Subject: Stepper motor with encoder for embroidery machine drives

We make small motors and drives for machine builders. For a maker of embroidery machines we need a NEMA 23 stepper motor with an encoder, 20,000 a year. It indexes the embroidery frame through a belt, and the driver must notice a lost step.

The face is standard NEMA 23: 56.4 mm square, 38.1 mm pilot 1.6 mm high, 5.1 mm holes on a 47.14 mm square. The mounting screws go in from the motor's side. The pulley needs an 8 mm shaft standing out 27 mm, with a flat 0.5 mm deep and 22 mm long. The belt pulls 75 N across the shaft, 20 mm from the face; allow 15 N along it.

We need 1.8 N m holding, 1.4 N m running up to 300 rpm, and a top speed of 1,000 rpm. Nothing hangs on the shaft when the power is off. The driver gives two phases 3 A each from 24 to 48 V, at 200 full steps a turn. Its encoder input supplies 5 V at up to 0.2 A, and expects 1,000 lines and an index as differential pairs. It sits 0.8 m away; its sockets take a 2 x 2-way plug of 4.2 mm pitch and a 2 x 4-way plug of 3 mm pitch.

Leads aside, the bay behind the mounting face is 63 mm square and 125 mm deep. Mass without cables: 1.4 kg at most. The motor stands energised for whole shifts in still air at up to 40 °C, among lint, so IP40.

We want to test the encoder before it meets the motor, and to change it in the field without opening the motor.

We have presses, moulding, casting, machining, winding, plating, sheet metal and electronics lines, with outside suppliers for forging, sintering, rubber, springs, bearings, optics and cable work.

**Design reasoning**

**What the belt and the driver ask**

Two hundred steps a turn, from two phases, points to a hybrid stepper with 50 rotor teeth: 50 x 4 = 200. The 1.8 N m is 103 N at the surface of a 35 mm rotor. That force only comes with a very small air gap, and I set it at 0.08 mm. Centring the rotor in that gap governs most of the motor's fits.

The encoder gives 4,000 counts, so one count is 0.09°. Whatever holds the encoder must twist or rattle by much less than that.

**Two short magnet sets instead of one long one**

The 125 mm bay leaves room for a 76 mm motor body: a 54 mm stator stack and two 11 mm caps. The rotor could be one magnet between two long toothed cups. A 32 x 11 mm ring has 709 mm² of face. At about 1.2 T it can give a cup of 11 mm (π x 35 x 11 = 1,210 mm² of surface) at most 0.70 T on average. A 22 mm cup would get half of that.

So I use two sets, each a 2 mm NdFeB ring between two 11 mm cups. The cups of a set stand 3.6° apart, half a tooth. The holding torque then asks for 103 N / (π x 35 x 44 mm²) = 0.021 N/mm² of mean shear over the four cups. A test motor must confirm it.

The shaft is stainless 303, because a magnetic shaft would short-circuit the magnets. A collar of 12 mm diameter and 2 mm length stops the inner cups and keeps the sets apart. The cups are punched to 10.45 mm and pressed on knurls ground to 10.54 mm. The magnets' 11 mm bores pass over the knurls.

**Poles, wire and heat**

The stator has eight poles with six teeth each. Poles stand 45° apart, which is 6.25 tooth pitches, so each pole is a quarter tooth out of step with the last.

Each pole carries 25 turns of 0.67 mm wire. Four coils make a phase: about 13.9 m of wire at 0.353 mm², or 0.67 ohm. At 3 A that is 12 W in both phases when cold, and about 16 W with hot copper. The body's surface, ends included, is about 0.023 m², so at 10 W/m²K the rise is near 70 K. In a 40 °C bay this stays well below the wire's 155 °C class. But it also brings the motor's outside near 110 °C, which burns a hand at a touch. So the label on the encoder's cover carries the hot-surface sign, and an encoder is changed only once the motor has cooled. Safety to the touch is still missed, as the model lacks a guard. The bay leaves only 3.3 mm beside the motor. Before release we must work out with the machine's maker where a guard can stand, and which openings keep fingers out yet let 16 W escape with the bay's air within 40 °C. The lead's TPU relief, in the hot rear cap, lasts only to about 90 °C and needs a more heat-resistant compound. The encoder's temperature must still be worked out, as its board plug is made for 85 °C.

Moulded glass-filled nylon insulators go in from both ends, and the coils are needle-wound on them. A curved board on the rear insulator joins the phase ends to the motor lead.

**Keeping 0.08 mm all round**

The caps could locate on the stack's outside, but that is a punched edge, and its error would go straight into the gap. Instead each cap has a turned boss of 35.15 mm that enters the honed 35.16 mm bore. The bearing seat is bored in the same boss, true to it within 0.02 mm.

Two 608 bearings stand 61 mm apart between centres. The belt acts 27.5 mm ahead of the front one, which therefore carries 75 x 88.5 / 61 = 109 N, against a rating near 3.3 kN. The 8 mm shaft bends there with 75 x 27.5 = 2,060 N mm, or 41 N/mm². The torque adds 18 N/mm² of shear. Stainless 303 yields at about 240. The bending reverses every turn: tripled for the sharp shoulder behind the bearing it is 123, under a fatigue limit of about 200.

The front outer ring is bonded in. The rear one slides, and a wave washer pushes it forward with 29 N. The stack is built to the nearest 0.5 mm sheet, so its height varies by 0.25 mm either way. At 26 N/mm that still leaves over 20 N. But each bearing may be 0.12 mm narrow, which leaves about 16 N against the 15 N along the shaft. The errors of caps, shaft and washer must be added before release, and a shim or stronger washer chosen if they take the rest.

**An encoder with its own bearings**

The simplest encoder puts its disc on the motor's shaft and its detector on the rear cap. The mask has to stand 0.08 mm off the disc, while the stack alone varies by 0.25 mm. The gap would have to be set on every finished motor, and again in the field.

So the encoder is a closed unit. A hollow hub runs in two 6800 bearings and slides on an 8 mm stub, where two M3 set screws lock it. The glass disc is bonded to a carrier on the hub after its track has been centred within 0.005 mm. At 13 mm radius that error is 0.022°, a quarter of a count. The detector is soldered while it rests on a 0.08 mm shim.

The LED takes only 1.5 V of the driver's 5 V, and would burn out if wired straight to it. A 200 ohm chip resistor on the rear of the board takes the other 3.5 V. That sets 17.5 mA, under the LED's 20 mA, and makes 0.06 W of heat in a chip rated at 0.25 W.

The housing must not turn, yet a rigid bracket would set the encoder's bearings against the motor's. A pin in a slot is one answer, but 0.05 mm of play at 26 mm radius is 0.11°, more than a count. I use a spring plate of 0.25 mm stainless 301. Its two wings go to the motor, and its ring is screwed to the encoder a quarter turn away. I estimate 130 N m a radian in twist, so 0.01 N m of bearing drag turns the housing by 0.004°.

**How the pieces are made**

A year takes 2.16 million stator sheets and 1.76 million rotor sheets. Both come from progressive dies in 0.5 mm electrical steel, with half-sheared pegs that lock each stack. Bores are honed and rotors ground as whole stacks.

The caps and the encoder base are die-cast in A380 and turned only where something fits. Castings need draft, 1° on the caps' outsides, and cored bosses to keep the walls even. The encoder cover is moulded in PC-ABS. Hub, carrier and shaft are turned. Bearings, magnets, disc, LED, resistor, detector, connectors and most screws are bought.

**Corners, leads and plugs**

The body's corners are cut back to 19 mm from the axis, so M5 heads fit behind the flange and a straight key reaches them from the rear.

The motor lead leaves through a notch in the rear cap that is open to the joint face, so the cap comes on after soldering. The encoder lead is clamped on a saddle of the base, squeezed from 5 to 4.2 mm in height. Both leads meet the grey cables at in-line connectors, so an encoder can be changed without cutting a lead.

**Assembly and service**

The wound stator stands on the front cap and its lead is soldered. The rotor drops in, the rear cap follows, and four M3 x 70 screws clamp the body. One axial pulse then magnetises both rings, since they point the same way.

The encoder is built and tested aside. It slides on the stub, two wing screws hold it, the index is aligned with a phase energised, and the hub is locked. The set screws are reached through the 5 mm gap between motor and spring plate. The wing screws' 7 mm washers pass 0.5 mm outside the cover. Changing an encoder repeats these steps, with its in-line connector unplugged. The set screws' key needs more than the bay's 3.3 mm at the side, so the motor is unbolted first.

**Check against the brief**

- Face, pilot, shaft and flat: met, to the sizes given.
- Mounting from behind: met, with 0.3 mm beside an 8.5 mm socket head.
- Holding 1.8 N m, running 1.4 N m to 300 rpm, and 1,000 rpm: to be tested. Torque falls toward top speed.
- 75 N across and 15 N along the shaft: met for the shaft's strength and the bearings. The preload isn't yet shown at its limits. The air gap under the belt's pull is to be tested.
- Driver and its plugs, 200 steps, 1,000 lines and index: met by design. A step is 20 counts, so a lost one shows.
- Encoder supply of 0.2 A: not shown. The LED takes 0.0175 A; the detector's draw must come from its supplier.
- Bay: met, 112 mm deep and 56.5 mm across with the label.
- Mass: estimated at 1.2 kg without cables; to be weighed.
- Cable reach of 0.8 m: met, with grey cables of over 0.9 m.
- Whole shifts at 40 °C: missed until the lead's relief is changed; then to be tested.
- Safe to touch: missed, until a guard is settled with the machine's maker.
- IP40: to be tested. It rests on bearing shields, the lead's relief, a grommet and the cover.
- Encoder tested apart and changed in the field: met.

The weak spot is the air gap. With every fit at its limit and the magnets pulling sideways, I estimate that 0.015 mm remains. The belt bends the shaft between its bearings by up to 2,060 x 61² / (15.6 x 193,000 x 574) = 0.004 mm, which comes off that. So the fits must be held on every motor. The mask's gap may range from about 0.045 to 0.115 mm with wobble and warmth, which also needs testing. There is no brake: without current only a small detent torque, about 0.06 N m, holds the shaft.

design.py (build123d, millimetres) builds the pieces and their assembly, and ends with product, the parts list, where each made piece names the folder of its shop programs. Its other words: bodies: what moves as one, the first standing still; joins: how the copies of a body hold; joints: a tree, each at 0 in the pose drawn; flexible: thin and springy; cables: drawn only; order: each copy with the way it comes from, and how far; show: about six seconds of the product at work; stands: false if it is held, hung or bolted down; mounted: what a wall, door or bench holds; part_of: the larger machine; in_place: wound, tied or threaded where it sits; yearly: how many are made in a year; spec: the ratings, loads, sizes and flows of such a product; drives: what moves each axis; tools: tool points with their payload; tolerances: datums, sizes and fits that matter, by piece. Part 1 of 2:

FILE: design.py
"""NEMA 23 hybrid stepper motor with a hollow-shaft encoder and its harness.

Motor and encoder pieces are built along their own z. A station is a distance
behind the flange's face; angles run anticlockwise from +x, seen from the rear.
"""
import functools
import math
from itertools import accumulate

from build123d import *


# ---- Frame: flange, pilot and bolt square are those of NEMA 23 (NEMA ICS 16)
FRAME = 56.4
HALF = FRAME / 2
FLANGE_T, FLANGE_R = 5, 3
BOLT_SQUARE, BOLT_HOLE = 47.14, 5.1
PILOT_D, PILOT_H, PILOT_BORE = 38.1, 1.6, 26
RECESS, RECESS_R, EDGE_R = 19, 4.5, 1.5  # the corner recesses: wall from the axis, root and edge radii
CAP_L = 11
SHEET, STATOR_SHEETS = 0.5, 108
STACK = SHEET * STATOR_SHEETS
STACK_END = CAP_L + STACK
BODY_L = STACK_END + CAP_L
MIDDLE = BODY_L / 2
TIE_BOLTS = [(sx * 24.2, sy * 15) for sx, sy in ((1, 1), (-1, 1), (-1, -1), (1, -1))]
TIE_BOLT_L, TIE_THREAD, TIE_SHANK, TIE_SEAT_D, TIE_SEAT_DEPTH = 70, 12, 2.7, 5.8, 2.5
TIE_HEAD_D, TIE_HEAD_H, TIE_HEAD_R, TIE_RECESS = 5.6, 2.4, 1, (3, 0.8, 1.4)  # the cross recess: across, slot, depth
TIE_POINT, TIE_LEAD_D = 0.4, 3.8  # the screws' point, and the countersinks in the caps' joint faces
M3_CLEAR = 3.4

# ---- Stator
POLES, POLE_TEETH = 8, 6
POLE_PITCH = 360 / POLES
ROTOR_D, AIR_GAP = 35, 0.08
BORE = ROTOR_D + 2 * AIR_GAP
YOKE, NECK, SHOE, OPENING = 25.05, 5.5, 19.1, 1.9  # yoke's flats, pole's width, shoe's back, needle's way
SLOT_R = 0.3
TEETH = 50
TOOTH_PITCH = 360 / TEETH
TOOTH_GAP = 1.3
STATOR_GAP = (17, 17.7)  # radii of the two centres of a tooth gap's punch
STATOR_GAP_ANGLES = [p * POLE_PITCH + (k - (POLE_TEETH - 2) / 2) * TOOTH_PITCH for p in range(POLES) for k in range(POLE_TEETH - 1)]
SLOT_ANGLES = [(p + 0.5) * POLE_PITCH for p in range(POLES)]
LOCK_D, LOCK_H, LOCKS, LOCK_PRESS = 2, 0.25, 4, 0.02  # half-sheared interlocks; a peg is that much larger than its pit
STATOR_LOCK_R, ROTOR_LOCK_R, LOCK_ANGLE = 26, 11, 45

# ---- Winding
LINER, LINER_PLAY, LINER_GAP, MOULD_DRAFT = 0.95, 0.05, 1, 0.5  # the gap lies between the two insulators
END_PLATE, END_PLATE_BORE = 1, 36.8
GUARD_H, GUARD_FLATS, GUARD_BORE, GUARD_OPENING = 5, 25.15, 38, 2.3
POST_W, POST_H, POST_GAP = 2.4, 1.2, 17.2  # the posts locate the winding board
# 25 turns a pole, 0.67 ohm a phase: 12 W at 3 A, and under 80 K of rise in still air; successive coils of a phase are wound in opposite senses
WIRE, WIRE_PITCH, TURNS, LAYERS = 0.67, 0.71, 5, 5
COIL_AT, COIL_W, COIL_R = 20.3, 8, 0.5
COIL_L = STACK + 2 * END_PLATE + 0.1
COIL_H, COIL_BUILD = TURNS * WIRE_PITCH, LAYERS * WIRE_PITCH
LEAD_ANGLE, LEAD_R = 247.5, 24.8
ARC_T, ARC_INNER, ARC_FLATS, ARC_SPAN = 1, 19, 24.7, 51  # winding board; the span is to each side of the lead
ARC_LANES, CORE_ANGLE = (20.4, 22.6), 37  # the lead's cores run along the board to their pads, two to each side
END_HOLE, CORE_HOLE = 0.9, 1.1

# ---- Rotor
SHAFT_D, SHAFT_OUT = 8, 27
PRESS = 0.005  # interference of the motor bearings' seats (k5)
OUTPUT_D, JOURNAL_D = SHAFT_D - 0.01, SHAFT_D + PRESS
FLAT_DEPTH, FLAT_L, FLAT_ANGLE = 0.5, 22, 35
CORE_SEAT_D, CORE_BORE = 10.54, 10.45  # over the knurl's ground crests, and the cups' bore as punched
LAND_D, LAND_L, LAND_EDGE = 10.4, 2, 0.2  # the seats' plain ends lead the cups on, and are the bearings' shoulders
SET_GAP_D, SET_GAP = 12, 2  # the shaft's collar: it stops the inner cups and keeps the two sets apart
STUB_D, STUB_FROM, STUB_TO = 8, 73, 96
STUB_PLAY, GLUE_PLAY = 0.02, 0.02
CENTRE_D = 2.5  # centre holes in both ends
CUP_SHEETS, MAGNET_T, MAGNET_D, MAGNET_BORE = 22, 2, 32, 11
CUP_L = CUP_SHEETS * SHEET
CUP_PITCH = CUP_L + MAGNET_T
ROTOR_L = 2 * (CUP_PITCH + CUP_L) + SET_GAP
ROTOR_FROM = MIDDLE - ROTOR_L / 2
ROTOR_GAP = (17.15, 17.6)
# north, south, north, south: both magnets point the same way, and the cups of a set are half a tooth apart
CUPS = [(start + k * CUP_PITCH, k * TOOTH_PITCH / 2) for start in (ROTOR_FROM, MIDDLE + SET_GAP / 2) for k in range(2)]
SHOULDERS = (ROTOR_FROM - LAND_L, ROTOR_FROM + ROTOR_L + LAND_L)
MOTOR_BEARING = (8, 22, 7, 12.5)  # 608: bore, outside, width, inner ring
BEARING_STATIONS = (SHOULDERS[0] - MOTOR_BEARING[2], SHOULDERS[1])
WAVE_WALL, WAVE_T, WAVES, WAVE_SPLIT = 2.4, 0.25, 3, 8  # split, for a 22 mm seat: 3.4 high when free, 26 N a mm
WAVE_ROOM, WAVE_H, WAVE_CLING = 2.3, 2.6, 0.04  # 29 N; 21 to 37 N with the stator stacked to the nearest sheet

# ---- End caps: z = 0 is the face that meets the stack
STOCK, OUTER_DRAFT, INNER_DRAFT, CAST_R = 0.7, 1, 3, 0.8
ROUND_STOCK = 0.4
CAP_FLOOR, CAP_FLATS, POCKET_DRAFT = 2.8, 25.45, 2
SPIGOT_D, SPIGOT_H = BORE - 0.01, 1.2
GROOVE_RADII, GROOVE_DEPTH = (13.1, 15.9), 6.5
FRONT_SEAT = CAP_L - BEARING_STATIONS[0]
REAR_SEAT = FRONT_SEAT + WAVE_ROOM
SEAT_D = MOTOR_BEARING[1] + GLUE_PLAY  # the front ring is bonded in, and the rear ring slides
SEAT_BAND, SEAT_POSITION = (-0.013, 0), 0.02  # the seats are fine-bored, and run true to the spigots
RELIEF_D, RELIEF_DEPTH, SHAFT_HOLE, LEAD_IN = 16, 0.5, 9, 0.3
WING_ANGLE, WING_R = 122, 26  # the wing screws and their washers pass outside the encoder's cover
WING_ANGLES = (WING_ANGLE, WING_ANGLE + 180)
WING_BOSS_D, WING_THREAD, WING_CORE_D = 5.6, 4.6, 4.4
NOTCH_W = 7  # the motor lead's notch is open to the side and to the joint face
EAR_RADII, EAR_W, EAR_T, RELIEF_TAIL = (19.8, 26.4), 11, 1.2, 6  # the lead's moulded relief; its ears lie in a pocket of the cap's floor

# ---- Encoder
PLATE_T, PLATE_OFFSET, PLATE_BEND_R, PLATE_D = 0.25, 5.5, 1, 38
PLATE_BORE, WING_W, WING_WEB, WING_TIP, WING_TIP_R, WING_SWING = 23, 12, 19.5, 29.5, 2.5, 4
RING_SCREW_R, RING_HOLE = 14, 2.7
RING_SCREW_ANGLES = [a - 90 for a in WING_ANGLES]  # a quarter of the ring is free between each screw and each wing
PAD_W, PAD_H, PAD_BOSS_D = 5, 0.6, 22  # two pads hold the ring off the neck
BASE_AT = BODY_L + PLATE_OFFSET
NECK_D, NECK_L = 35, 5.5
BASE_FLANGE, BASE_FLOOR, SKIRT, SKIRT_PLAY = 1.5, 6, 1, 0.15  # the flange lies in a rebate of the cover
COVER_AT = BASE_AT + NECK_L
COVER_D, COVER_L, COVER_WALL, COVER_EDGE_R = 44, 25, 1.5, 1.2
BOSS_OUT, BOSS_W, BOSS_R = 26.5, 26, 5
RIM_D, RIM_BORE, RIM_TOP = 40.7, 35.6, 13  # the base's wall inside the cover
COVER_SCREW_Z, COVER_SCREW_ANGLES, CSK_D = 5, (90, 270), 3.8
HUB_BEARING = (10, 19, 5, 12.9)  # 6800
HUB_JOURNAL_D, HUB_SEAT_D = HUB_BEARING[0] - GLUE_PLAY, HUB_BEARING[1] + GLUE_PLAY  # the rings slide on and are bonded under preload
CLIP_AT, CLIP_T, CLIP_WALL, CLIP_GROOVE_D, CLIP_GROOVE_W = 1, 1, 1.75, 19.6, 1.1  # snap ring SB 19: without lugs, it bears on the outer ring only
SPACER_D, SPACER_L, LIP_BORE, LIP_T = HUB_BEARING[1] - 0.1, 2, 16.5, 1
SEAT_FROM = CLIP_AT + CLIP_GROOVE_W
SEAT_TO = SEAT_FROM + 2 * HUB_BEARING[2] + SPACER_L
TOWER_D, TOWER_TOP = 23.6, SEAT_TO + LIP_T
HUB_BEARING_STATIONS = (BASE_AT + SEAT_FROM, BASE_AT + SEAT_TO - HUB_BEARING[2])
HUB_AT, COLLAR_D, COLLAR_L, SHOULDER_D = BODY_L + 0.5, 16, 5.5, 12
SET_SCREW_Z, SET_SCREW_ANGLES, SET_SCREW_L = 2.8, (95, 5), 4
CARRIER_AT, CARRIER_D, CARRIER_NOSE, CARRIER_SEAT = BASE_AT + SEAT_TO, 18, 1.5, 2.9
DISC_D, DISC_BORE, DISC_T, TRACK_R, MASK_GAP = 29, 13, 1, 13, 0.08
DISC_SPIGOT, DISC_BOND = DISC_BORE - 0.4, 0.1  # room to centre the track and to set its height before the bond cures
DISC_AT = CARRIER_AT + CARRIER_SEAT + DISC_BOND
CARRIER_L = CARRIER_SEAT + DISC_T
HUB_L = CARRIER_AT + CARRIER_L - HUB_AT
LED_D, LED_H, LED_SUNK, LENS_D, LENS_H = 5, 2.6, 2.3, 4.4, 1.1
DETECTOR_H, MASK_W, MASK_T = 2, 3, 0.6  # its cells fill 2.4 x 1.6 of the mask, all within the LED's beam
DETECTOR_LIFT = 0.3  # the detector stands off the board on its pins, so that a shim sets the mask's gap
PILLAR_R, PILLAR_ANGLES, PILLAR_D, PILLAR_THREAD = 17.1, (55, 150, 305), 4.2, 5
PILLAR_DRAFT = 1.5
DOWEL_D, DOWEL_L, DOWEL_DEPTH, DOWEL_PLAY, DOWEL_SLOT = 2, 6, 4.5, 0.05, 0.4  # grooved pins DIN 1474, in two more pillars, which also take the cover screws
DOWEL_CREST_D, DOWEL_GROOVES, DOWEL_RIDGE_ARC = 2.1, 3, 20  # the grooves' raised lips bite into the reamed holes
BOARD_AT = DISC_AT + DISC_T + MASK_GAP + DETECTOR_H + DETECTOR_LIFT
PILLAR_TOP = BOARD_AT - BASE_AT
BOARD_D, BOARD_T, BOARD_HOLE, BOARD_FLAT = 39.5, 1.2, 2.2, 18
DETECTOR_PINS = [(TRACK_R + dx, dy) for dx in (-1.5, 1.5) for dy in (-3, -1, 1, 3)]
LED_PADS = [(17.8, 1.2), (17.8, -1.2)]
RESISTOR_X, RESISTOR_SIZE = 6, (1.6, 3.2, 0.55)  # a 1206 chip behind the board, between socket and detector: (5 - 1.5) V / 200 ohm = 17.5 mA
PIN_HOLE = 0.8
ENTRY_Y, ENTRY_Z, ENTRY_W = -2, 18, 7  # the lead's way into the boss: a slot that is open to the cover's rim
SOCKET_X, SOCKET_W, SOCKET_L, SOCKET_H, SOCKET_PITCH = -5, 13.25, 4.05, 4.25, 1.25  # JST GH, 8 ways
PLUG_OUT = 2.65
SADDLE_X, SADDLE_GROOVE, SADDLE_SQUEEZE = -21, 4.6, 0.8  # the clamp squeezes the 5 mm lead to 4.6 x 4.2
CLAMP_L, CLAMP_W, CLAMP_T, CLAMP_PITCH = 14.4, 4.8, 1.2, 9.6
GROMMET_WALL, GROMMET_FLANGE, GROMMET_LAP, GROMMET_TAIL, GROMMET_SQUEEZE = 1.7, 0.9, 1.2, 1.5, 0.2

# ---- Labels
LABEL_T, LABEL_R, LABEL_W = 0.1, 0.8, 26
CODE_LABEL_AT, CODE_LABEL_L = 0.8, 10
RATING_LABEL_AT, RATING_LABEL_L = 59.5, 12
COVER_LABEL_Z, COVER_LABEL_L, COVER_LABEL_ANGLES = 9, 14, (-20, 95)
SEAL_LABEL_Z, SEAL_LABEL_L, SEAL_LABEL_FROM, SEAL_LABEL_WRAP = 4.5, 17, 2, 50

# ---- Harness
GREY_D, PALE_D, POWER_CORE, SIGNAL_CORE, SLEEVE_WALL = 6, 5, 1.4, 0.9, 0.4
POWER_COLOURS = ("black", "green", "blue", "red")  # A+, A-, B+, B-
SIGNAL_COLOURS = ("red", "black", "blue", "grey", "green", "white", "yellow", "brown")  # 5 V, 0 V, A, /A, /B, B, /Z, Z
FEEDBACK_WAY = [
    (-89.5, -50, 12), (-89, -56.5, 15), (-81, -78.5, 20), (-74.5, -101.5, 41.5), (-69.5, -118, 42.5), (-64, -129, 29.5), (-62.5, -127.5, 15), (-64, -118.5, 6),
    (-70, -92, 4.5), (-73.5, -76, 6), (-76.5, -63.5, 5.5), (-77, -41, 3.5), (-73.5, -14, 5), (-81, -2, 8.5), (-94, 2, 13.5), (-108, -7, 18.5),
    (-110.5, -29.5, 19.5), (-105, -46, 17), (-99, -68, 15), (-93.5, -82, 23), (-90, -96, 30), (-85.5, -124.5, 43), (-80, -137.5, 37.5), (-75, -142.5, 23),
    (-71.5, -135.5, 9), (-71, -121.5, 3.5), (-77, -95, 4.5), (-79.5, -79, 4.5), (-83.5, -59.5, 4), (-84, -44, 4.5), (-80, -15, 4.5), (-89.5, -2.5, 3.5),
    (-105.5, -0.5, 3.5), (-117.5, -10, 3.5), (-120, -24, 4), (-105.5, -51, 3.5), (-97, -61.5, 4), (-92.5, -80, 4), (-89, -99.5, 7.5), (-85.5, -108.5, 14),
    (-88.5, -136.5, 27), (-102, -151, 16.5), (-114, -147, 6.5), (-123, -133, 3), (-127, -107.5, 6), (-129.5, -92.5, 4.5), (-131, -73.5, 4), (-132, -55, 4),
    (-132.5, -36, 4), (-132.5, -17.5, 4.5)]
POWER_WAY = [
    (-93.5, -51.5, 4), (-88.5, -66, 4), (-85, -87, 4), (-81.5, -103.5, 3.5), (-77.5, -125.5, 5), (-79.5, -140, 15), (-85, -141.5, 34), (-91, -125, 45.5),
    (-94, -110.5, 41), (-98, -91, 13.5), (-98, -81.5, 9), (-100, -66.5, 8), (-112.5, -45.5, 9), (-115.5, -26.5, 9.5), (-107, -9.5, 7.5), (-95, -4.5, 8.5),
    (-78.5, -10.5, 14), (-72, -24, 16), (-73.5, -48, 12.5), (-79.5, -63, 11), (-80, -78.5, 11), (-73, -98, 9.5), (-69, -119, 10.5), (-68.5, -130.5, 21.5),
    (-71.5, -131, 36.5), (-77, -118, 48), (-81.5, -100, 44.5), (-88, -80, 20), (-93, -66.5, 17), (-97.5, -59, 20), (-110.5, -31, 27), (-105.5, -17, 24),
    (-93, -11.5, 17.5), (-80, -17.5, 12), (-74.5, -31, 9.5), (-83, -54, 10.5), (-93.5, -78, 12.5), (-98, -88, 23), (-91.5, -97.5, 38.5), (-82.5, -109.5, 41.5),
    (-81.5, -124, 38), (-90.5, -137, 33), (-103.5, -148, 25), (-114, -147.5, 16), (-124, -138, 10), (-129.5, -116, 11), (-129, -98.5, 12.5), (-125.5, -78, 14.5),
    (-119.5, -64.5, 20), (-112.5, -44, 31.5), (-107.5, -34, 34), (-92, -20, 29.5), (-79, -7, 24), (-65.5, 4, 20.5)]
ENCODER_LEAD_WAY = [
    (-35, -107, 25.5), (-42, -111, 22), (-51, -111, 14), (-57, -106, 9.5), (-66.5, -95, 10), (-73, -83.5, 13.5), (-77, -73, 16), (-82, -60, 18),
    (-85, -46.5, 17.5), (-86.5, -33.5, 16)]
MOTOR_LEAD_WAY = [
    (-11.5, -90, 4.8), (-26, -101.5, 3), (-51, -99, 5), (-60, -92, 6), (-71.5, -73, 11.5), (-77, -59, 16.5), (-79.5, -37, 16.5)]
POWER_PLUG = ((-52.5, -22, 4.8), 214)
FEEDBACK_PLUG = ((-128, 13, 4.15), 52)
POWER_LINK = ((-100.5, -24, 3.7), 280)
FEEDBACK_LINK = ((-93.5, -19, 2.5), 280)
POWER_LINK_SIZE, FEEDBACK_LINK_SIZE = (18, 7.4, 7.4), (14, 7.5, 5)
LUG = ((-131, 8.5, 13.9), 82)
FERRULE = ((-50.5, -18, 11.85), 214)
TIE = ((-87.2, -66, 10.75), 102.5)
TIE_SIZE, TIE_R, TIE_T, TIE_W = (33, 21.5), 9, 1, 3.2

LOW = (Align.CENTER, Align.CENTER, Align.MIN)
HIGH = (Align.CENTER, Align.CENTER, Align.MAX)
AXIS = Location((0, 0, HALF), (90, 0, 0))
FLIPPED = Rot(0, 180, 0)


def polar(radius, angle):
    return radius * math.cos(math.radians(angle)), radius * math.sin(math.radians(angle))


def turned(point, angle):
    """A point (x, y, and what may follow) turned about the axis."""
    c, s = polar(1, angle)
    return (point[0] * c - point[1] * s, point[0] * s + point[1] * c, *point[2:])


def lean(depth, draft):
    return depth * math.tan(math.radians(draft))


def station(s, angle=0):
    return AXIS * Location((0, 0, s), (0, 0, angle))


def radial(s, angle, radius):
    """A place on the side of the motor, with z pointing outward."""
    return station(s, angle) * Location(Plane((radius, 0, 0), x_dir=(0, 1, 0), z_dir=(1, 0, 0)))


def outline(corners):
    """A face from corners (x, y, radius)."""
    with BuildSketch() as face:
        with BuildLine():
            FilletPolyline([c[:2] for c in corners], radius=[c[2] for c in corners], close=True)
        make_face()
    return face.sketch


def half_section(corners):
    """Half a section (r, z, and a radius if the corner is round), ready to revolve about z."""
    with BuildSketch(Plane.XZ) as face:
        Polygon(*[c[:2] for c in corners], align=None)
        for r, z, radius in (c for c in corners if len(c) > 2):
            fillet(face.vertices().sort_by_distance((r, z, 0))[0], radius)
    return face.sketch


def octagon(flats, radius):
    return outline([(*polar(flats / math.cos(math.radians(POLE_PITCH / 2)), a), radius) for a in SLOT_ANGLES])


def body_corners(inset=0):
    side, wall = HALF - inset, RECESS - inset
    quarter = [(side, wall, EDGE_R - inset), (wall, wall, RECESS_R + inset), (wall, side, EDGE_R - inset)]
    return [turned(p, a) for a in (0, 90, 180, 270) for p in quarter]


def slot_corners(inset=0):
    """The five corners of a winding slot that lies along +x."""
    c, s = polar(1, POLE_PITCH / 2)
    neck, yoke, shoe = NECK / 2 + inset, YOKE - inset, SHOE + inset
    side = [turned(p, -POLE_PITCH / 2) for p in (((shoe - neck * s) / c, neck), (yoke, neck))]
    return [*side, (yoke / c, 0), *[(x, -y) for x, y in side[::-1]]]


def slot_punch():
    """The slot with its opening into the bore."""
    inner, half = STATOR_GAP[0], OPENING / 2
    return [(inner, -half, SLOT_R), (SHOE, -half, SLOT_R), *[(*p, SLOT_R) for p in slot_corners()], (SHOE, half, SLOT_R), (inner, half, SLOT_R)]


# ================================================================ stator
@functools.cache
def stator_outline():
    slot = outline(slot_punch())
    with BuildSketch() as sheet:
        add(outline(body_corners()))
        Circle(BORE / 2, mode=Mode.SUBTRACT)
        with PolarLocations(0, POLES, SLOT_ANGLES[0]):
            add(slot, mode=Mode.SUBTRACT)
        with Locations([Rot(0, 0, a) * Pos(sum(STATOR_GAP) / 2, 0) for a in STATOR_GAP_ANGLES]):
            SlotCenterToCenter(STATOR_GAP[1] - STATOR_GAP[0], TOOTH_GAP, mode=Mode.SUBTRACT)
        with Locations(TIE_BOLTS):
            Circle(M3_CLEAR / 2, mode=Mode.SUBTRACT)
    return sheet.sketch


@functools.cache
def rotor_outline():
    with BuildSketch() as sheet:
        Circle(ROTOR_D / 2)
        Circle(CORE_BORE / 2, mode=Mode.SUBTRACT)
        with PolarLocations(sum(ROTOR_GAP) / 2, TEETH):
            SlotCenterToCenter(ROTOR_GAP[1] - ROTOR_GAP[0], TOOTH_GAP, mode=Mode.SUBTRACT)
    return sheet.sketch


def lamination(sheet, lock_radius, last):
    """Each sheet's pegs grip in the pits of the next; the last of a stack is pierced there instead."""
    with BuildPart() as part:
        extrude(sheet, SHEET, dir=(0, 0, 1))
        with PolarLocations(lock_radius, LOCKS, LOCK_ANGLE):
            Cylinder(LOCK_D / 2, SHEET if last else LOCK_H, align=LOW, mode=Mode.SUBTRACT)
            if not last:
                with Locations((0, 0, SHEET)):
                    Cylinder((LOCK_D + LOCK_PRESS) / 2, LOCK_H, align=LOW)
    return part.part


def make_stator_lamination():
    return lamination(stator_outline(), STATOR_LOCK_R, False)


def make_stator_end_lamination():
    return lamination(stator_outline(), STATOR_LOCK_R, True)


def make_rotor_lamination():
    return lamination(rotor_outline(), ROTOR_LOCK_R, False)


def make_rotor_end_lamination():
    return lamination(rotor_outline(), ROTOR_LOCK_R, True)


@functools.cache
def winding_room():
    """The room that the insulator leaves in one slot, with the needle's way."""
    top = GUARD_H + POST_H
    inset = LINER_PLAY + LINER - lean(top, MOULD_DRAFT)
    with BuildPart() as room:
        with BuildSketch(Plane.XY.offset(top)):
            Polygon(*slot_corners(inset), align=None)
        extrude(amount=-top - STACK / 2, taper=MOULD_DRAFT)
        with BuildSketch(Plane.XY.offset(top)):
            with Locations((SHOE, 0)):
                Rectangle(4, GUARD_OPENING + 2 * lean(top, MOULD_DRAFT))
        extrude(amount=-top - STACK / 2, taper=MOULD_DRAFT)
    return room.part


def make_insulator():
    """End plate on z = 0, coil guards above it, and eight slot liners that reach the middle of the stack."""
    room, guard = winding_room(), octagon(GUARD_FLATS, EDGE_R)
    inside = YOKE - LINER_PLAY - LINER
    with BuildPart() as part:
        extrude(guard, GUARD_H + POST_H, dir=(0, 0, 1), taper=MOULD_DRAFT)
        with BuildSketch(Plane.XY.offset(END_PLATE)):
            RegularPolygon(inside + lean(END_PLATE, MOULD_DRAFT), POLES, major_radius=False, rotation=SLOT_ANGLES[0])
        extrude(amount=GUARD_H + POST_H, taper=-MOULD_DRAFT, mode=Mode.SUBTRACT)
        with BuildSketch(Plane.XY.offset(GUARD_H)):  # what stays of the guard's top are the posts
            with PolarLocations(YOKE, POLES, SLOT_ANGLES[0]):
                Rectangle(8, POST_GAP)
        extrude(amount=POST_H, taper=-MOULD_DRAFT, mode=Mode.SUBTRACT)
        shoe_guard, slope = SHOE + LINER, lean(GUARD_H, MOULD_DRAFT)
        revolve(half_section([(GUARD_BORE / 2, 0), (shoe_guard, 0), (shoe_guard - slope, GUARD_H), (GUARD_BORE / 2 + slope, GUARD_H)]), Axis.Z)
        Cone(END_PLATE_BORE / 2, END_PLATE_BORE / 2 + lean(END_PLATE, 2), END_PLATE, align=LOW, mode=Mode.SUBTRACT)
        with BuildSketch():
            with PolarLocations(0, POLES, SLOT_ANGLES[0]):
                Polygon(*slot_corners(LINER_PLAY), align=None)
        extrude(amount=(LINER_GAP - STACK) / 2, taper=MOULD_DRAFT)
        with PolarLocations(0, POLES, SLOT_ANGLES[0]):
            add(room, mode=Mode.SUBTRACT)
    return part.part


def make_coil():
    """Five layers about z; the wire climbs from one to the next at the rear end."""
    with BuildPart() as part:
        with BuildSketch():
            for layer in range(LAYERS, 0, -1):  # the five turns of a layer are one band
                for out, mode in ((layer * WIRE_PITCH, Mode.ADD), (layer * WIRE_PITCH - WIRE, Mode.SUBTRACT)):
                    RectangleRounded(COIL_W + 2 * out, COIL_L + 2 * out, COIL_R + out, mode=mode)
            with Locations((0, (COIL_L + COIL_BUILD) / 2)):
                Rectangle(WIRE, COIL_BUILD - WIRE)
        extrude(amount=COIL_H)
    return part.part


# the winding board lies along +x: ends of the phases (A+, A-, B+, B-), and the lead's cores in the same order
END_PADS = [polar(r, a) for r in ARC_LANES for a in (-POLE_PITCH, POLE_PITCH)]
CORE_PADS = [polar(r, a) for r in ARC_LANES for a in (-CORE_ANGLE, CORE_ANGLE)]


def make_winding_board():
    edge = octagon(ARC_FLATS, 2)
    with BuildPart() as part:
        with BuildSketch():
            add(edge, rotation=POLE_PITCH / 2)
            Circle(ARC_INNER, mode=Mode.SUBTRACT)
            Polygon((0, 0), polar(FRAME, -ARC_SPAN), polar(FRAME, ARC_SPAN), align=None, mode=Mode.INTERSECT)
            with PolarLocations(YOKE - LINER_PLAY - LINER, 2, -POLE_PITCH / 2, 2 * POLE_PITCH):
                RectangleRounded(3, POST_W + 0.8, 0.5, align=(Align.MIN, Align.CENTER), mode=Mode.SUBTRACT)
            with Locations(END_PADS):
                Circle(END_HOLE / 2, mode=Mode.SUBTRACT)
            with Locations(CORE_PADS):
                Circle(CORE_HOLE / 2, mode=Mode.SUBTRACT)
        extrude(amount=ARC_T)
    return part.part


# ================================================================ end caps
def cap_inside(seat):
    """The cast room for the end windings, and the cored boss that stands in it."""
    floor, top = CAP_FLOOR - CAP_L, SPIGOT_H + ROUND_STOCK
    walls = octagon(CAP_FLATS + lean(STOCK, POCKET_DRAFT), EDGE_R + 0.5)
    with BuildPart() as room:
        extrude(walls.moved(Pos(0, 0, STOCK)), STOCK - floor, dir=(0, 0, -1), taper=POCKET_DRAFT)
        fillet(room.faces().sort_by(Axis.Z)[0].edges(), CAST_R)
        Cylinder(MOTOR_BEARING[1] / 2, seat - ROUND_STOCK, align=HIGH)
    outer, core, (g0, g1) = SPIGOT_D / 2 + ROUND_STOCK - 0.1, MOTOR_BEARING[1] / 2 - ROUND_STOCK + 0.1, GROOVE_RADII
    foot, slope, web = outer + lean(top - floor, INNER_DRAFT), lean(top + GROOVE_DEPTH, INNER_DRAFT), ROUND_STOCK - seat
    under = floor - 1
    with BuildPart() as boss:
        revolve(half_section([(0, under), (foot + 1, under), (foot + 1, floor), (foot, floor, CAST_R), (outer, top), (g1, top), (g1 - slope, -GROOVE_DEPTH, CAST_R),
                              (g0 + slope, -GROOVE_DEPTH, CAST_R), (g0, top), (core, top), (core - lean(top - web, 2), web, CAST_R), (0, web)]), Axis.Z)
    return room.part, boss.part


def cap_turning(seat, relief):
    """What the lathe takes from the inside: joint face, spigot, bearing seat and shaft hole."""
    r, spigot, c = SEAT_D / 2, SPIGOT_D / 2, LEAD_IN
    step = [(RELIEF_D / 2, -seat), (RELIEF_D / 2, -seat - relief), (SHAFT_HOLE / 2, -seat - relief)] if relief else [(SHAFT_HOLE / 2, -seat)]
    return half_section([(0, 3), (FRAME, 3), (FRAME, 0), (spigot, 0), (spigot, SPIGOT_H - c), (spigot - c, SPIGOT_H), (r + c, SPIGOT_H), (r, SPIGOT_H - c), (r, -seat),
                         *step, (SHAFT_HOLE / 2, -2 * CAP_L), (0, -2 * CAP_L)])


@functools.cache
def front_cap_casting():
    room, boss = cap_inside(FRONT_SEAT)
    face, nose = -CAP_L - STOCK, -CAP_L - PILOT_H - ROUND_STOCK
    body = outline(body_corners(lean(STOCK + FLANGE_T, OUTER_DRAFT)))
    with BuildPart() as part:
        with BuildSketch(Plane.XY.offset(face)):
            RectangleRounded(FRAME, FRAME, FLANGE_R)
        extrude(amount=STOCK + FLANGE_T, taper=OUTER_DRAFT)
        extrude(body.moved(Pos(0, 0, FLANGE_T - CAP_L)), CAP_L - FLANGE_T + STOCK, dir=(0, 0, 1), taper=OUTER_DRAFT)
        with Locations((0, 0, face)):
            Cone(PILOT_D / 2 + ROUND_STOCK, PILOT_D / 2 + ROUND_STOCK + 0.1, face - nose, align=HIGH)
        revolve(half_section([(0, nose), (PILOT_BORE / 2 + 0.2, nose), (PILOT_BORE / 2, -CAP_L, CAST_R), (0, -CAP_L)]), Axis.Z, mode=Mode.SUBTRACT)
        add(room, mode=Mode.SUBTRACT)
        add(boss)
    return part.part


def make_front_cap():
    casting, pilot, nose = front_cap_casting(), PILOT_D / 2, -CAP_L - PILOT_H
    with BuildPart() as part:
        add(casting)
        revolve(cap_turning(FRONT_SEAT, RELIEF_DEPTH), Axis.Z, mode=Mode.SUBTRACT)
        revolve(half_section([(0, nose), (pilot - LEAD_IN, nose), (pilot, nose + LEAD_IN), (pilot, -CAP_L), (FRAME, -CAP_L), (FRAME, nose - 1), (0, nose - 1)]), Axis.Z, mode=Mode.SUBTRACT)
        with GridLocations(BOLT_SQUARE, BOLT_SQUARE, 2, 2):
            Hole(BOLT_HOLE / 2)
        with Locations(TIE_BOLTS):
            CounterSinkHole(3 / 2, TIE_LEAD_D / 2, counter_sink_angle=90)  # M3
    return part.part


# the rear cap is turned over in the motor, so its angles count from -x
REAR_WING_HOLES = [polar(WING_R, 180 - a) for a in WING_ANGLES]
REAR_LEAD_ANGLE = 180 - LEAD_ANGLE


def notch_outline():
    """The motor lead's notch, along +x."""
    with BuildSketch() as face:
        SlotCenterPoint((LEAD_R + NOTCH_W, 0), (LEAD_R, 0), NOTCH_W)
    return face.sketch


def ear_outline():
    with BuildSketch() as face:
        with Locations((sum(EAR_RADII) / 2, 0)):
            RectangleRounded(EAR_RADII[1] - EAR_RADII[0], EAR_W, 1.5)
    return face.sketch


@functools.cache
def rear_cap_skin():
    body = outline(body_corners())
    with BuildPart() as skin:
        extrude(body.moved(Pos(0, 0, STOCK)), STOCK + CAP_L, dir=(0, 0, -1), taper=OUTER_DRAFT)
        fillet(skin.faces().sort_by(Axis.Z)[0].edges(), 0.4)
    return skin.part


@functools.cache
def rear_cap_casting():
    skin, (room, boss), notch, ears = rear_cap_skin(), cap_inside(REAR_SEAT), notch_outline(), ear_outline()
    with BuildPart() as part:
        add(skin)
        add(room, mode=Mode.SUBTRACT)
        add(boss)
        with Locations([(x, y, 1 - CAP_L) for x, y in REAR_WING_HOLES]):
            Cone(WING_BOSS_D / 2 + 0.3, WING_BOSS_D / 2, WING_THREAD - 1, align=LOW)
        with Locations([(x, y, WING_THREAD - CAP_L) for x, y in REAR_WING_HOLES]):  # room for the tap's run-out
            Cone(WING_CORE_D / 2, WING_CORE_D / 2 + lean(CAP_L, INNER_DRAFT), CAP_L, align=LOW, mode=Mode.SUBTRACT)
        for face, z in ((notch, -CAP_L), (ears, CAP_FLOOR - EAR_T - CAP_L)):  # both widen toward the joint face, and lead the relief in
            extrude(face.moved(Location((0, 0, z), (0, 0, REAR_LEAD_ANGLE))), STOCK - z, dir=(0, 0, 1), taper=-POCKET_DRAFT, mode=Mode.SUBTRACT)
    return part.part


def make_rear_cap():
    casting = rear_cap_casting()
    with BuildPart() as part:
        add(casting)
        revolve(cap_turning(REAR_SEAT, 0), Axis.Z, mode=Mode.SUBTRACT)
        with Locations([Pos(x, y, -CAP_L) * FLIPPED for x, y in TIE_BOLTS]):
            CounterBoreHole(M3_CLEAR / 2, TIE_SEAT_D / 2, TIE_SEAT_DEPTH)
        with Locations(TIE_BOLTS):
            CounterSinkHole(M3_CLEAR / 2, TIE_LEAD_D / 2, 1, 90)
        with Locations(REAR_WING_HOLES):
            Hole(3 / 2)  # M3
    return part.part


def cross(across, slot):
    return [turned(p, a) for a in (0, 90, 180, 270) for p in ((across / 2, -slot / 2), (across / 2, slot / 2), (slot / 2, slot / 2))]


def make_through_screw():
    """The M3 thread is rolled up from the shank, at the tip only."""
    head, shank, end = TIE_HEAD_D / 2, TIE_SHANK / 2, TIE_THREAD - TIE_BOLT_L
    with BuildPart() as part:
        revolve(half_section([(0, -TIE_BOLT_L), (1.5 - TIE_POINT, -TIE_BOLT_L), (1.5, TIE_POINT - TIE_BOLT_L), (1.5, end), (shank, end), (shank, 0), (head, 0),
                              (head, TIE_HEAD_H, TIE_HEAD_R), (0, TIE_HEAD_H)]), Axis.Z)
        with BuildSketch(Plane.XY.offset(TIE_HEAD_H)):
            Polygon(*cross(*TIE_RECESS[:2]), align=None)
        extrude(amount=-TIE_RECESS[2], mode=Mode.SUBTRACT)
    return part.part


# ================================================================ rotor
def make_shaft():
    """z is the station: output end, front journal, two knurled seats with the collar between them, rear journal, encoder stub."""
    tip, out, r, stub, cone = -SHAFT_OUT, OUTPUT_D / 2, JOURNAL_D / 2, (STUB_D - STUB_PLAY) / 2, CENTRE_D / 2 / math.tan(math.radians(30))
    land, seat, shoulder, collar = LAND_D / 2, CORE_SEAT_D / 2, SHOULDERS[0], MIDDLE - SET_GAP / 2
    front = [(r, shoulder), (land - LAND_EDGE, shoulder), (land, shoulder + LAND_EDGE), (land, ROTOR_FROM - LAND_EDGE), (seat, ROTOR_FROM), (seat, collar), (SET_GAP_D / 2, collar)]
    rear = [(radius, 2 * MIDDLE - z) for radius, z in front[::-1]]
    with BuildPart() as part:
        revolve(half_section([(0, tip + cone), (CENTRE_D / 2, tip), (out - 0.5, tip), (out, tip + 0.5), (out, 1), (r, 1), *front, *rear,
                              (r, STUB_FROM), (stub, STUB_FROM), (stub, STUB_TO - 0.5), (stub - 0.5, STUB_TO), (CENTRE_D / 2, STUB_TO), (0, STUB_TO - cone)]), Axis.Z)
        with Locations((SHAFT_D / 2 - FLAT_DEPTH, 0, tip)):
            Box(SHAFT_D, SHAFT_D, FLAT_L, align=(Align.MIN, Align.CENTER, Align.MIN), mode=Mode.SUBTRACT)
    return part.part


def ring(outside, bore, length):
    with BuildPart() as part:
        Cylinder(outside / 2, length, align=LOW)
        Hole(bore / 2)
    return part.part


def make_magnet():
    return ring(MAGNET_D, MAGNET_BORE, MAGNET_T)


def raceway(radius, width):
    return [(radius, width * 0.3), (radius - width / 10, width * 0.4), (radius - width / 10, width * 0.6), (radius, width * 0.7)]


def inner_ring(bore, outside, width, shoulder):
    r, race, c = bore / 2, shoulder / 2, LEAD_IN
    with BuildPart() as part:
        revolve(half_section([(r, c), (r + c, 0), (race, 0), *raceway(race, width), (race, width), (r + c, width), (r, width - c)]), Axis.Z)
    return part.part


def outer_ring(bore, outside, width, shoulder):
    """The outer ring with its two shields and the track of its balls."""
    r, race, shield, c = outside / 2, (outside - shoulder + bore) / 2, shoulder / 2 + 0.03, LEAD_IN
    with BuildPart() as part:
        revolve(half_section([(race, 0), (r - c, 0), (r, c), (r, width - c), (r - c, width), (race, width), (race, width - c), (shield, width - c), *raceway(shield, width)[::-1],
                              (shield, c), (race, c)]), Axis.Z)
    return part.part


def make_wave_washer():
    """Drawn a little higher and wider than its room: it presses the rear outer ring forward, and clings in the cap's seat."""
    swing, outside, steps = (WAVE_H - WAVE_T) / 2, (SEAT_D + WAVE_CLING) / 2, 36
    angles = [WAVE_SPLIT / 2 + k * (360 - WAVE_SPLIT) / steps for k in range(steps + 1)]
    rims = [Edge.make_spline([Vector(*polar(r, a), polar(swing, WAVES * a)[0] - WAVE_T / 2) for a in angles]) for r in (outside, outside - WAVE_WALL)]
    with BuildPart() as part:
        add(Solid.extrude(Face.make_surface_from_curves(*rims), (0, 0, WAVE_T)))
    return part.part


# ================================================================ encoder
PLATE_HOLES = [(0, RING_SCREW_R), (0, -RING_SCREW_R)]
WING_ROOT = math.sqrt(PLATE_D ** 2 - WING_W ** 2) / 2
SADDLE_TOP = NECK_L + ENTRY_Z - SADDLE_GROOVE / 2 + PALE_D - SADDLE_SQUEEZE
CLAMP_HOLES = [(SADDLE_X, ENTRY_Y + side * CLAMP_PITCH / 2) for side in (1, -1)]


def make_spring_plate():
    """Ring on z = 0, two cranked wings along x. The ring's free quarters give: 10 N a mm along the shaft and 120 to 360 across it, against 130 N m a radian in twist."""
    t, r, web, foot, root = PLATE_T, PLATE_BEND_R, WING_WEB, PLATE_OFFSET, WING_ROOT
    crank = outline([(root, 0, 0), (web + t, 0, r + t), (web + t, foot - t, r), (WING_TIP, foot - t, 0), (WING_TIP, foot, 0), (web, foot, r + t), (web, t, r), (root, t, 0)])
    with BuildPart() as wing:
        extrude(Plane.XZ * crank, WING_W / 2, both=True)
        fillet(wing.edges().filter_by(Axis.Z).group_by(Axis.X)[-1], WING_TIP_R)
        with BuildSketch():
            SlotArc(CenterArc((0, 0), WING_R, -WING_SWING, 2 * WING_SWING, mode=Mode.PRIVATE), M3_CLEAR)
        extrude(amount=foot, mode=Mode.SUBTRACT)
    with BuildPart() as part:
        with BuildSketch():
            Circle(PLATE_D / 2)
            Rectangle(2 * root, 2 * PLATE_D, mode=Mode.INTERSECT)
            Circle(PLATE_BORE / 2, mode=Mode.SUBTRACT)
        extrude(amount=t)
        with PolarLocations(0, 2):
            add(wing.part)
        with Locations(PLATE_HOLES):
            Hole(RING_HOLE / 2)
    return part.part


def cover_outline(inset=0):
    """The round cover with its cable boss toward -x."""
    with BuildSketch() as face:
        Circle(COVER_D / 2 - inset)
        Rectangle(BOSS_OUT - inset, BOSS_W - 2 * inset, align=(Align.MAX, Align.CENTER))
        fillet(face.vertices().group_by(Axis.X)[1], BOSS_R - 1 + inset)
        fillet(face.vertices().group_by(Axis.X)[0], BOSS_R - inset)
    return face.sketch


def open_slot(width, length, draft):
    """A slot with a round end about the origin, which widens toward its mouth at x = -length."""
    start, mouth = polar(width / 2, 90 - draft), width / 2 / math.cos(math.radians(draft)) + lean(length, draft)
    with BuildSketch() as face:
        with BuildLine():
            ThreePointArc(start, (width / 2, 0), (start[0], -start[1]))
            Polyline(start, (-length, mouth), (-length, -mouth), (start[0], -start[1]))
        make_face()
    return face.sketch


@functools.cache
def encoder_base_casting():
    neck, rim, wall, tower, core = NECK_D / 2, RIM_D / 2, RIM_BORE / 2, TOWER_D / 2, HUB_BEARING[1] / 2 - ROUND_STOCK + 0.1
    floor, foot, web, flange = BASE_FLOOR, NECK_L + 0.2, SEAT_TO - ROUND_STOCK, cover_outline(SKIRT + SKIRT_PLAY)
    pillar, saddle = PILLAR_TOP + ROUND_STOCK - foot, SADDLE_TOP - foot
    groove = open_slot(SADDLE_GROOVE, PALE_D, INNER_DRAFT)
    with BuildPart() as part:
        extrude(flange.moved(Pos(0, 0, NECK_L)), BASE_FLANGE, dir=(0, 0, 1), taper=OUTER_DRAFT)
        revolve(half_section([(0, PAD_H), (neck - lean(NECK_L, 2), PAD_H), (neck, NECK_L), (rim, NECK_L), (rim - lean(RIM_TOP - NECK_L, OUTER_DRAFT), RIM_TOP),
                              (wall + lean(RIM_TOP - floor, INNER_DRAFT), RIM_TOP), (wall, floor + 1.5, CAST_R), (wall - 2.5, floor, CAST_R), (tower + lean(TOWER_TOP - floor, INNER_DRAFT), floor, CAST_R),
                              (tower, TOWER_TOP), (0, TOWER_TOP)]), Axis.Z)
        with BuildSketch(Plane.XY.offset(PAD_H)):
            Circle(PAD_BOSS_D / 2)
            SlotCenterToCenter(2 * RING_SCREW_R, PAD_W, rotation=RING_SCREW_ANGLES[0])
        extrude(amount=-PAD_H - ROUND_STOCK, taper=INNER_DRAFT)
        revolve(half_section([(0, -ROUND_STOCK), (core, -ROUND_STOCK), (core - lean(web, 1.6), web, CAST_R), (0, web)]), Axis.Z, mode=Mode.SUBTRACT)
        with Locations([(*polar(PILLAR_R, a), foot) for a in PILLAR_ANGLES + COVER_SCREW_ANGLES]):
            Cone(PILLAR_D / 2 + lean(pillar, PILLAR_DRAFT), PILLAR_D / 2, pillar, align=LOW)
        with Locations((TRACK_R, 0, foot)):
            Cone(LED_D / 2 + 1.65, LED_D / 2 + 1.2, TOWER_TOP - foot, align=LOW)
        with Locations((PILLAR_R, 0, foot)):  # ties the LED's seat to the rim
            Cone(PILLAR_D / 2 + lean(RIM_TOP - foot, INNER_DRAFT), PILLAR_D / 2, RIM_TOP - foot, align=LOW)
        with Locations((TRACK_R, 0, TOWER_TOP)):
            Cone(LED_D / 2 + 0.03, LED_D / 2 + 0.15, LED_SUNK, align=HIGH, mode=Mode.SUBTRACT)
        with BuildSketch(Plane.XY.offset(foot)):  # the lead's saddle
            with Locations((SADDLE_X, ENTRY_Y)):
                SlotCenterToCenter(CLAMP_PITCH, PILLAR_D + 2 * lean(saddle, PILLAR_DRAFT), rotation=90)
        extrude(amount=saddle, taper=PILLAR_DRAFT)
        extrude(Plane((SADDLE_X, ENTRY_Y, NECK_L + ENTRY_Z), x_dir=(0, 0, -1), z_dir=(1, 0, 0)) * groove, CLAMP_W / 2, both=True, mode=Mode.SUBTRACT)
    return part.part


def make_encoder_base():
    casting, r, groove = encoder_base_casting(), HUB_SEAT_D / 2, CLIP_GROOVE_D / 2
    with BuildPart() as part:
        add(casting)
        revolve(half_section([(0, -1), (NECK_D, -1), (NECK_D, 0), (r + LEAD_IN, 0), (r, LEAD_IN), (r, CLIP_AT), (groove, CLIP_AT), (groove, SEAT_FROM), (r, SEAT_FROM), (r, SEAT_TO),
                              (LIP_BORE / 2, SEAT_TO), (LIP_BORE / 2, TOWER_TOP), (0, TOWER_TOP)]), Axis.Z, mode=Mode.SUBTRACT)
        with Locations([polar(RING_SCREW_R, a) for a in RING_SCREW_ANGLES]):
            Cylinder(2.5 / 2, BASE_FLOOR + 2, align=LOW, mode=Mode.SUBTRACT)  # M2.5
        with Locations([(*polar(PILLAR_R, a), PILLAR_TOP) for a in PILLAR_ANGLES + COVER_SCREW_ANGLES]):  # faced: they hold the board square to the axis
            Cylinder(PILLAR_D / 2 + 0.5, 1, align=LOW, mode=Mode.SUBTRACT)
        with Locations([*((*polar(PILLAR_R, a), PILLAR_TOP) for a in PILLAR_ANGLES), *((x, y, SADDLE_TOP) for x, y in CLAMP_HOLES)]):
            Hole(2 / 2, PILLAR_THREAD)  # M2
            Hole(1.6 / 2, PILLAR_THREAD + 1.5)
        with Locations([(*polar(PILLAR_R, a), PILLAR_TOP) for a in COVER_SCREW_ANGLES]):
            CounterSinkHole(DOWEL_D / 2, DOWEL_D / 2 + LEAD_IN, DOWEL_DEPTH, 90)
            Hole(DOWEL_D / 2 - 0.1, DOWEL_DEPTH + 0.7)
        with Locations([Rot(0, 0, a) * Pos(RIM_D / 2, 0, NECK_L + COVER_SCREW_Z) * Rot(0, 90, 0) for a in COVER_SCREW_ANGLES]):
            Hole(2 / 2, RIM_D / 2 - PILLAR_R + PILLAR_D)  # M2
    return part.part


@functools.cache
def cover_room():
    """The cover's inside; the base's flange lies in its rebate, and clocks it by the boss."""
    depth, inner, rebate = COVER_L - COVER_WALL, cover_outline(COVER_WALL), cover_outline(SKIRT)
    with BuildPart() as room:
        extrude(inner, depth, dir=(0, 0, 1), taper=OUTER_DRAFT)
        fillet(room.faces().sort_by(Axis.Z)[-1].edges(), 0.5)
        extrude(rebate, BASE_FLANGE, dir=(0, 0, 1), taper=OUTER_DRAFT)
    return room.part


@functools.cache
def cover_skin():
    outer = cover_outline()
    with BuildPart() as skin:
        extrude(outer, COVER_L, dir=(0, 0, 1), taper=MOULD_DRAFT)
        fillet(skin.faces().sort_by(Axis.Z)[-1].edges(), COVER_EDGE_R)
    return skin.part


COVER_SCREW_R = COVER_D / 2 - lean(COVER_SCREW_Z, MOULD_DRAFT) - 0.15
COVER_SCREW_PLACES = [Rot(0, 0, a) * Pos(COVER_SCREW_R, 0, COVER_SCREW_Z) * Rot(0, 90, 0) for a in COVER_SCREW_ANGLES]
ENTRY_PLACE = Pos(lean(ENTRY_Z, MOULD_DRAFT) - BOSS_OUT, ENTRY_Y, ENTRY_Z) * Rot(0, -90, 0)


def entry_slot():
    face = open_slot(ENTRY_W, ENTRY_Z + 1, OUTER_DRAFT)
    with BuildPart() as slot:
        extrude(face.moved(ENTRY_PLACE), COVER_WALL + 1, both=True)
    return slot.part


def make_encoder_cover():
    skin, room, slot = cover_skin(), cover_room(), entry_slot()
    with BuildPart() as part:
        add(skin)
        add([room, slot], mode=Mode.SUBTRACT)
        with Locations(COVER_SCREW_PLACES):
            CounterSinkHole(2.2 / 2, CSK_D / 2, 3, 90)
    return part.part


def make_cover_grommet():
    """z points out of the cover. Its tongue fills the slot, and its flange is shut in between the cover's wall and the saddle."""
    length = ENTRY_Z - BASE_FLANGE
    tongue, flange = open_slot(ENTRY_W, length, OUTER_DRAFT), open_slot(ENTRY_W + 2 * GROMMET_LAP, length, OUTER_DRAFT)
    with BuildPart() as part:
        extrude(tongue, GROMMET_WALL, dir=(0, 0, -1))
        extrude(flange.moved(Pos(0, 0, -GROMMET_WALL)), GROMMET_FLANGE, dir=(0, 0, -1))
        Cone(ENTRY_W / 2, ENTRY_W / 2 - 0.2, GROMMET_TAIL, align=LOW)
        Hole((PALE_D - GROMMET_SQUEEZE) / 2)
    return part.part


def make_lead_clamp():
    with BuildPart() as part:
        with BuildSketch():
            SlotOverall(CLAMP_L, CLAMP_W)
            with GridLocations(CLAMP_PITCH, 0, 2, 1):
                Circle(BOARD_HOLE / 2, mode=Mode.SUBTRACT)
        extrude(amount=CLAMP_T)
    return part.part


def make_hub():
    bore, collar, shoulder, r, c = STUB_D / 2, COLLAR_D / 2, SHOULDER_D / 2, HUB_JOURNAL_D / 2, LEAD_IN
    journal = HUB_BEARING_STATIONS[0] - HUB_AT
    with BuildPart() as part:
        revolve(half_section([(bore, c), (bore + c, 0), (collar - c, 0), (collar, c), (collar, COLLAR_L - c), (collar - c, COLLAR_L), (shoulder, COLLAR_L), (shoulder, journal), (r, journal),
                              (r, HUB_L - c), (r - c, HUB_L), (bore, HUB_L)]), Axis.Z)
        with Locations([Rot(0, 0, a) * Pos(collar, 0, SET_SCREW_Z) * Rot(0, 90, 0) for a in SET_SCREW_ANGLES]):
            Hole(3 / 2, collar - 1)  # M3
    return part.part


def make_disc_carrier():
    bore, nose, flange, spigot, top = HUB_BEARING[0] / 2, SHOULDER_D / 2, CARRIER_D / 2, DISC_SPIGOT / 2, CARRIER_L
    with BuildPart() as part:
        revolve(half_section([(bore, 0), (nose, 0), (nose, CARRIER_NOSE), (flange, CARRIER_NOSE), (flange, CARRIER_SEAT), (spigot, CARRIER_SEAT), (spigot, top - LEAD_IN),
                              (spigot - LEAD_IN, top), (bore, top)]), Axis.Z)
    return part.part

def make_bearing_spacer():
    return ring(SPACER_D, LIP_BORE, SPACER_L)


def make_code_disc():
    return ring(DISC_D, DISC_BORE, DISC_T)


def make_circlip():
    with BuildPart() as part:
        with BuildSketch():
            Circle(CLIP_GROOVE_D / 2)
            Circle(CLIP_GROOVE_D / 2 - CLIP_WALL, mode=Mode.SUBTRACT)
            Polygon((0, 0), polar(CLIP_GROOVE_D, -12), polar(CLIP_GROOVE_D, 12), align=None, mode=Mode.SUBTRACT)
        extrude(amount=CLIP_T)
    return part.part


def make_dowel():
    """The grooved half grips in the base, and the plain half locates the board."""
    lips = half_section([(0, LEAD_IN), (DOWEL_D / 2, LEAD_IN), (DOWEL_CREST_D / 2, DOWEL_L / 2), (0, DOWEL_L / 2)])
    with BuildPart() as ridge:  # the two lips of a groove are one ridge
        revolve(lips, Axis.Z, DOWEL_RIDGE_ARC)
    with BuildPart() as part:
        Cylinder(DOWEL_D / 2, DOWEL_L, align=LOW)
        chamfer(part.edges().filter_by(GeomType.CIRCLE), DOWEL_D / 10)
        with PolarLocations(0, DOWEL_GROOVES):
            add(ridge.part)
    return part.part


def make_led():
    with BuildPart() as part:
        revolve(half_section([(0, 0), (LED_D / 2, 0), (LED_D / 2, LED_H), (LENS_D / 2, LED_H), (LENS_D / 2, LED_H + LENS_H, 1), (0, LED_H + LENS_H)]), Axis.Z)
    return part.part


def make_detector():
    """Mask on z = 0, whose pins slide in the board until they are soldered.

    The stripes of A, /A, B and /B are interleaved about one centre."""
    with BuildPart() as part:
        Box(MASK_W, MASK_W, MASK_T, align=LOW)
        with Locations((0, 0, MASK_T)):
            Box(4.6, 9, DETECTOR_H - MASK_T, align=LOW)
        with Locations([(x - TRACK_R, y, DETECTOR_H) for x, y in DETECTOR_PINS]):
            Cylinder(PIN_HOLE / 2 - 0.05, BOARD_T + 0.8, align=LOW)
    return part.part


def make_led_resistor():
    with BuildPart() as part:
        Box(*RESISTOR_SIZE, align=LOW)
    return part.part


def make_encoder_board():
    with BuildPart() as part:
        with BuildSketch():
            Circle(BOARD_D / 2)
            with Locations((-BOARD_FLAT, 0)):  # clear of the saddle
                Rectangle(BOARD_D, BOARD_D, align=(Align.MAX, Align.CENTER), mode=Mode.SUBTRACT)
            with Locations((0, PILLAR_R)):  # a hole and a slot for the dowels
                Circle((DOWEL_D + DOWEL_PLAY) / 2, mode=Mode.SUBTRACT)
            with Locations((0, -PILLAR_R)):
                SlotCenterToCenter(DOWEL_SLOT, DOWEL_D + DOWEL_PLAY, rotation=90, mode=Mode.SUBTRACT)
            with Locations([polar(PILLAR_R, a) for a in PILLAR_ANGLES]):
                Circle(BOARD_HOLE / 2, mode=Mode.SUBTRACT)
            with Locations(DETECTOR_PINS + LED_PADS):
                Circle(PIN_HOLE / 2, mode=Mode.SUBTRACT)
        extrude(amount=BOARD_T)
    return part.part


# ================================================================ labels, modelled without their print; the cover label's print includes the hot-surface sign
def flat_label(length):
    with BuildPart() as part:
        with BuildSketch():
            RectangleRounded(LABEL_W, length, LABEL_R)
        extrude(amount=LABEL_T)
    return part.part


def make_code_label():
    return flat_label(CODE_LABEL_L)


def make_rating_label():
    return flat_label(RATING_LABEL_L)


COVER_LABEL_R = COVER_D / 2 - lean(COVER_LABEL_Z + COVER_LABEL_L / 2, MOULD_DRAFT) + 0.03
SEAL_LABEL_R = BOSS_R - lean(SEAL_LABEL_Z + SEAL_LABEL_L / 2, MOULD_DRAFT) + 0.04
SEAL_LABEL_FLAT = BOSS_W / 2 - BOSS_R - SEAL_LABEL_FROM


def make_cover_label():
    with BuildPart() as part:
        with BuildSketch(Plane.XZ):
            with Locations((COVER_LABEL_R, 0)):
                Rectangle(LABEL_T, COVER_LABEL_L, align=Align.MIN)
        revolve(axis=Axis.Z, revolution_arc=COVER_LABEL_ANGLES[1] - COVER_LABEL_ANGLES[0])
    return part.part


def make_seal_label():
    """Flat on the boss's end, then round its corner, whose centre is the origin."""
    with BuildPart() as part:
        with BuildSketch(Plane.XZ) as edge:
            with Locations((-SEAL_LABEL_R, 0)):
                Rectangle(LABEL_T, SEAL_LABEL_L, align=(Align.MAX, Align.MIN))
        revolve(axis=-Axis.Z, revolution_arc=SEAL_LABEL_WRAP)
        extrude(edge.sketch, SEAL_LABEL_FLAT, dir=(0, -1, 0))
    return part.part


# ================================================================ standard parts
def cross_recess(width, depth):
    with BuildPart() as recess:
        for angle in (0, 90):
            with BuildSketch():
                Rectangle(width, width / 4.5, rotation=angle)
            extrude(amount=-depth)
        Cone(width / 8, width / 2 + 0.1, depth, align=HIGH, mode=Mode.INTERSECT)
    return recess.part


def pan_screw(d, length, washers=()):
    """ISO 7045; washers (diameter, thickness) are captive under the head."""
    head, high = {2: (4, 1.6), 2.5: (5, 2.1), 3: (5.6, 2.4)}[d]
    lift, recess = sum(t for _, t in washers), cross_recess(d, high * 0.6)
    with BuildPart() as part:
        revolve(half_section([(0, -length), (d * 0.38, -length), (d / 2, d * 0.12 - length), (d / 2, 0), (head / 2, 0), (head / 2, high, high * 0.5), (0, high)]).moved(Pos(0, 0, lift)), Axis.Z)
        for (outside, thick), z in zip(washers, accumulate((t for _, t in washers), initial=0)):
            with Locations((0, 0, z)):
                Cylinder(outside / 2, thick, align=LOW)
        with Locations((0, 0, lift + high)):
            add(recess, mode=Mode.SUBTRACT)
    return part.part


def make_cover_screw():
    """ISO 7046 M2 x 6; the origin is the top of the head."""
    recess = cross_recess(2, 1)
    with BuildPart() as part:
        revolve(half_section([(0, 0), (0, -6), (0.75, -6), (1, -5.75), (1, 1 - CSK_D / 2), (CSK_D / 2, 0)]), Axis.Z)
        add(recess, mode=Mode.SUBTRACT)
    return part.part


def make_set_screw():
    with BuildPart() as part:
        revolve(half_section([(0, 0), (0, -SET_SCREW_L), (1.1, -SET_SCREW_L), (1.5, 0.4 - SET_SCREW_L), (1.5, 0)]), Axis.Z)
        with BuildSketch():
            RegularPolygon(0.75, 6, major_radius=False)
        extrude(amount=-1.5, mode=Mode.SUBTRACT)
    return part.part


def make_lead_relief():
    """Moulded on the motor lead, which leaves at x = LEAD_R; z = 0 is the cap's rear face. It plugs the notch, and is shut in between stack and cap."""
    notch, ears, inside, bore = notch_outline(), ear_outline(), octagon(CAP_FLATS - 0.2, EDGE_R), PALE_D / 2
    outside = outline(body_corners(lean(CAP_L + STOCK, OUTER_DRAFT)))
    with BuildPart() as part:
        with BuildSketch() as plug:
            add(notch)
            add(outside, rotation=-LEAD_ANGLE, mode=Mode.INTERSECT)
        extrude(amount=-CAP_FLOOR)
        with BuildSketch():
            add(plug.sketch)
            add(inside, rotation=-LEAD_ANGLE, mode=Mode.SUBTRACT)
        extrude(amount=-CAP_L)
        extrude(ears.moved(Pos(0, 0, -CAP_FLOOR)), EAR_T, dir=(0, 0, 1))
        with Locations((LEAD_R, 0)):
            Cone(NOTCH_W / 2, bore + 0.5, RELIEF_TAIL, align=LOW)
        with Locations(Pos(LEAD_R, 0, -CAP_FLOOR) * FLIPPED):
            CounterSinkHole(bore, bore + 0.7, CAP_FLOOR + RELIEF_TAIL, 90)
    return part.part


# ================================================================ harness; connectors lie along +x from the face that the cores enter
def grid(columns, rows, pitch):
    return [((c - (columns - 1) / 2) * pitch, (r - (rows - 1) / 2) * pitch) for c in range(columns) for r in range(rows)]
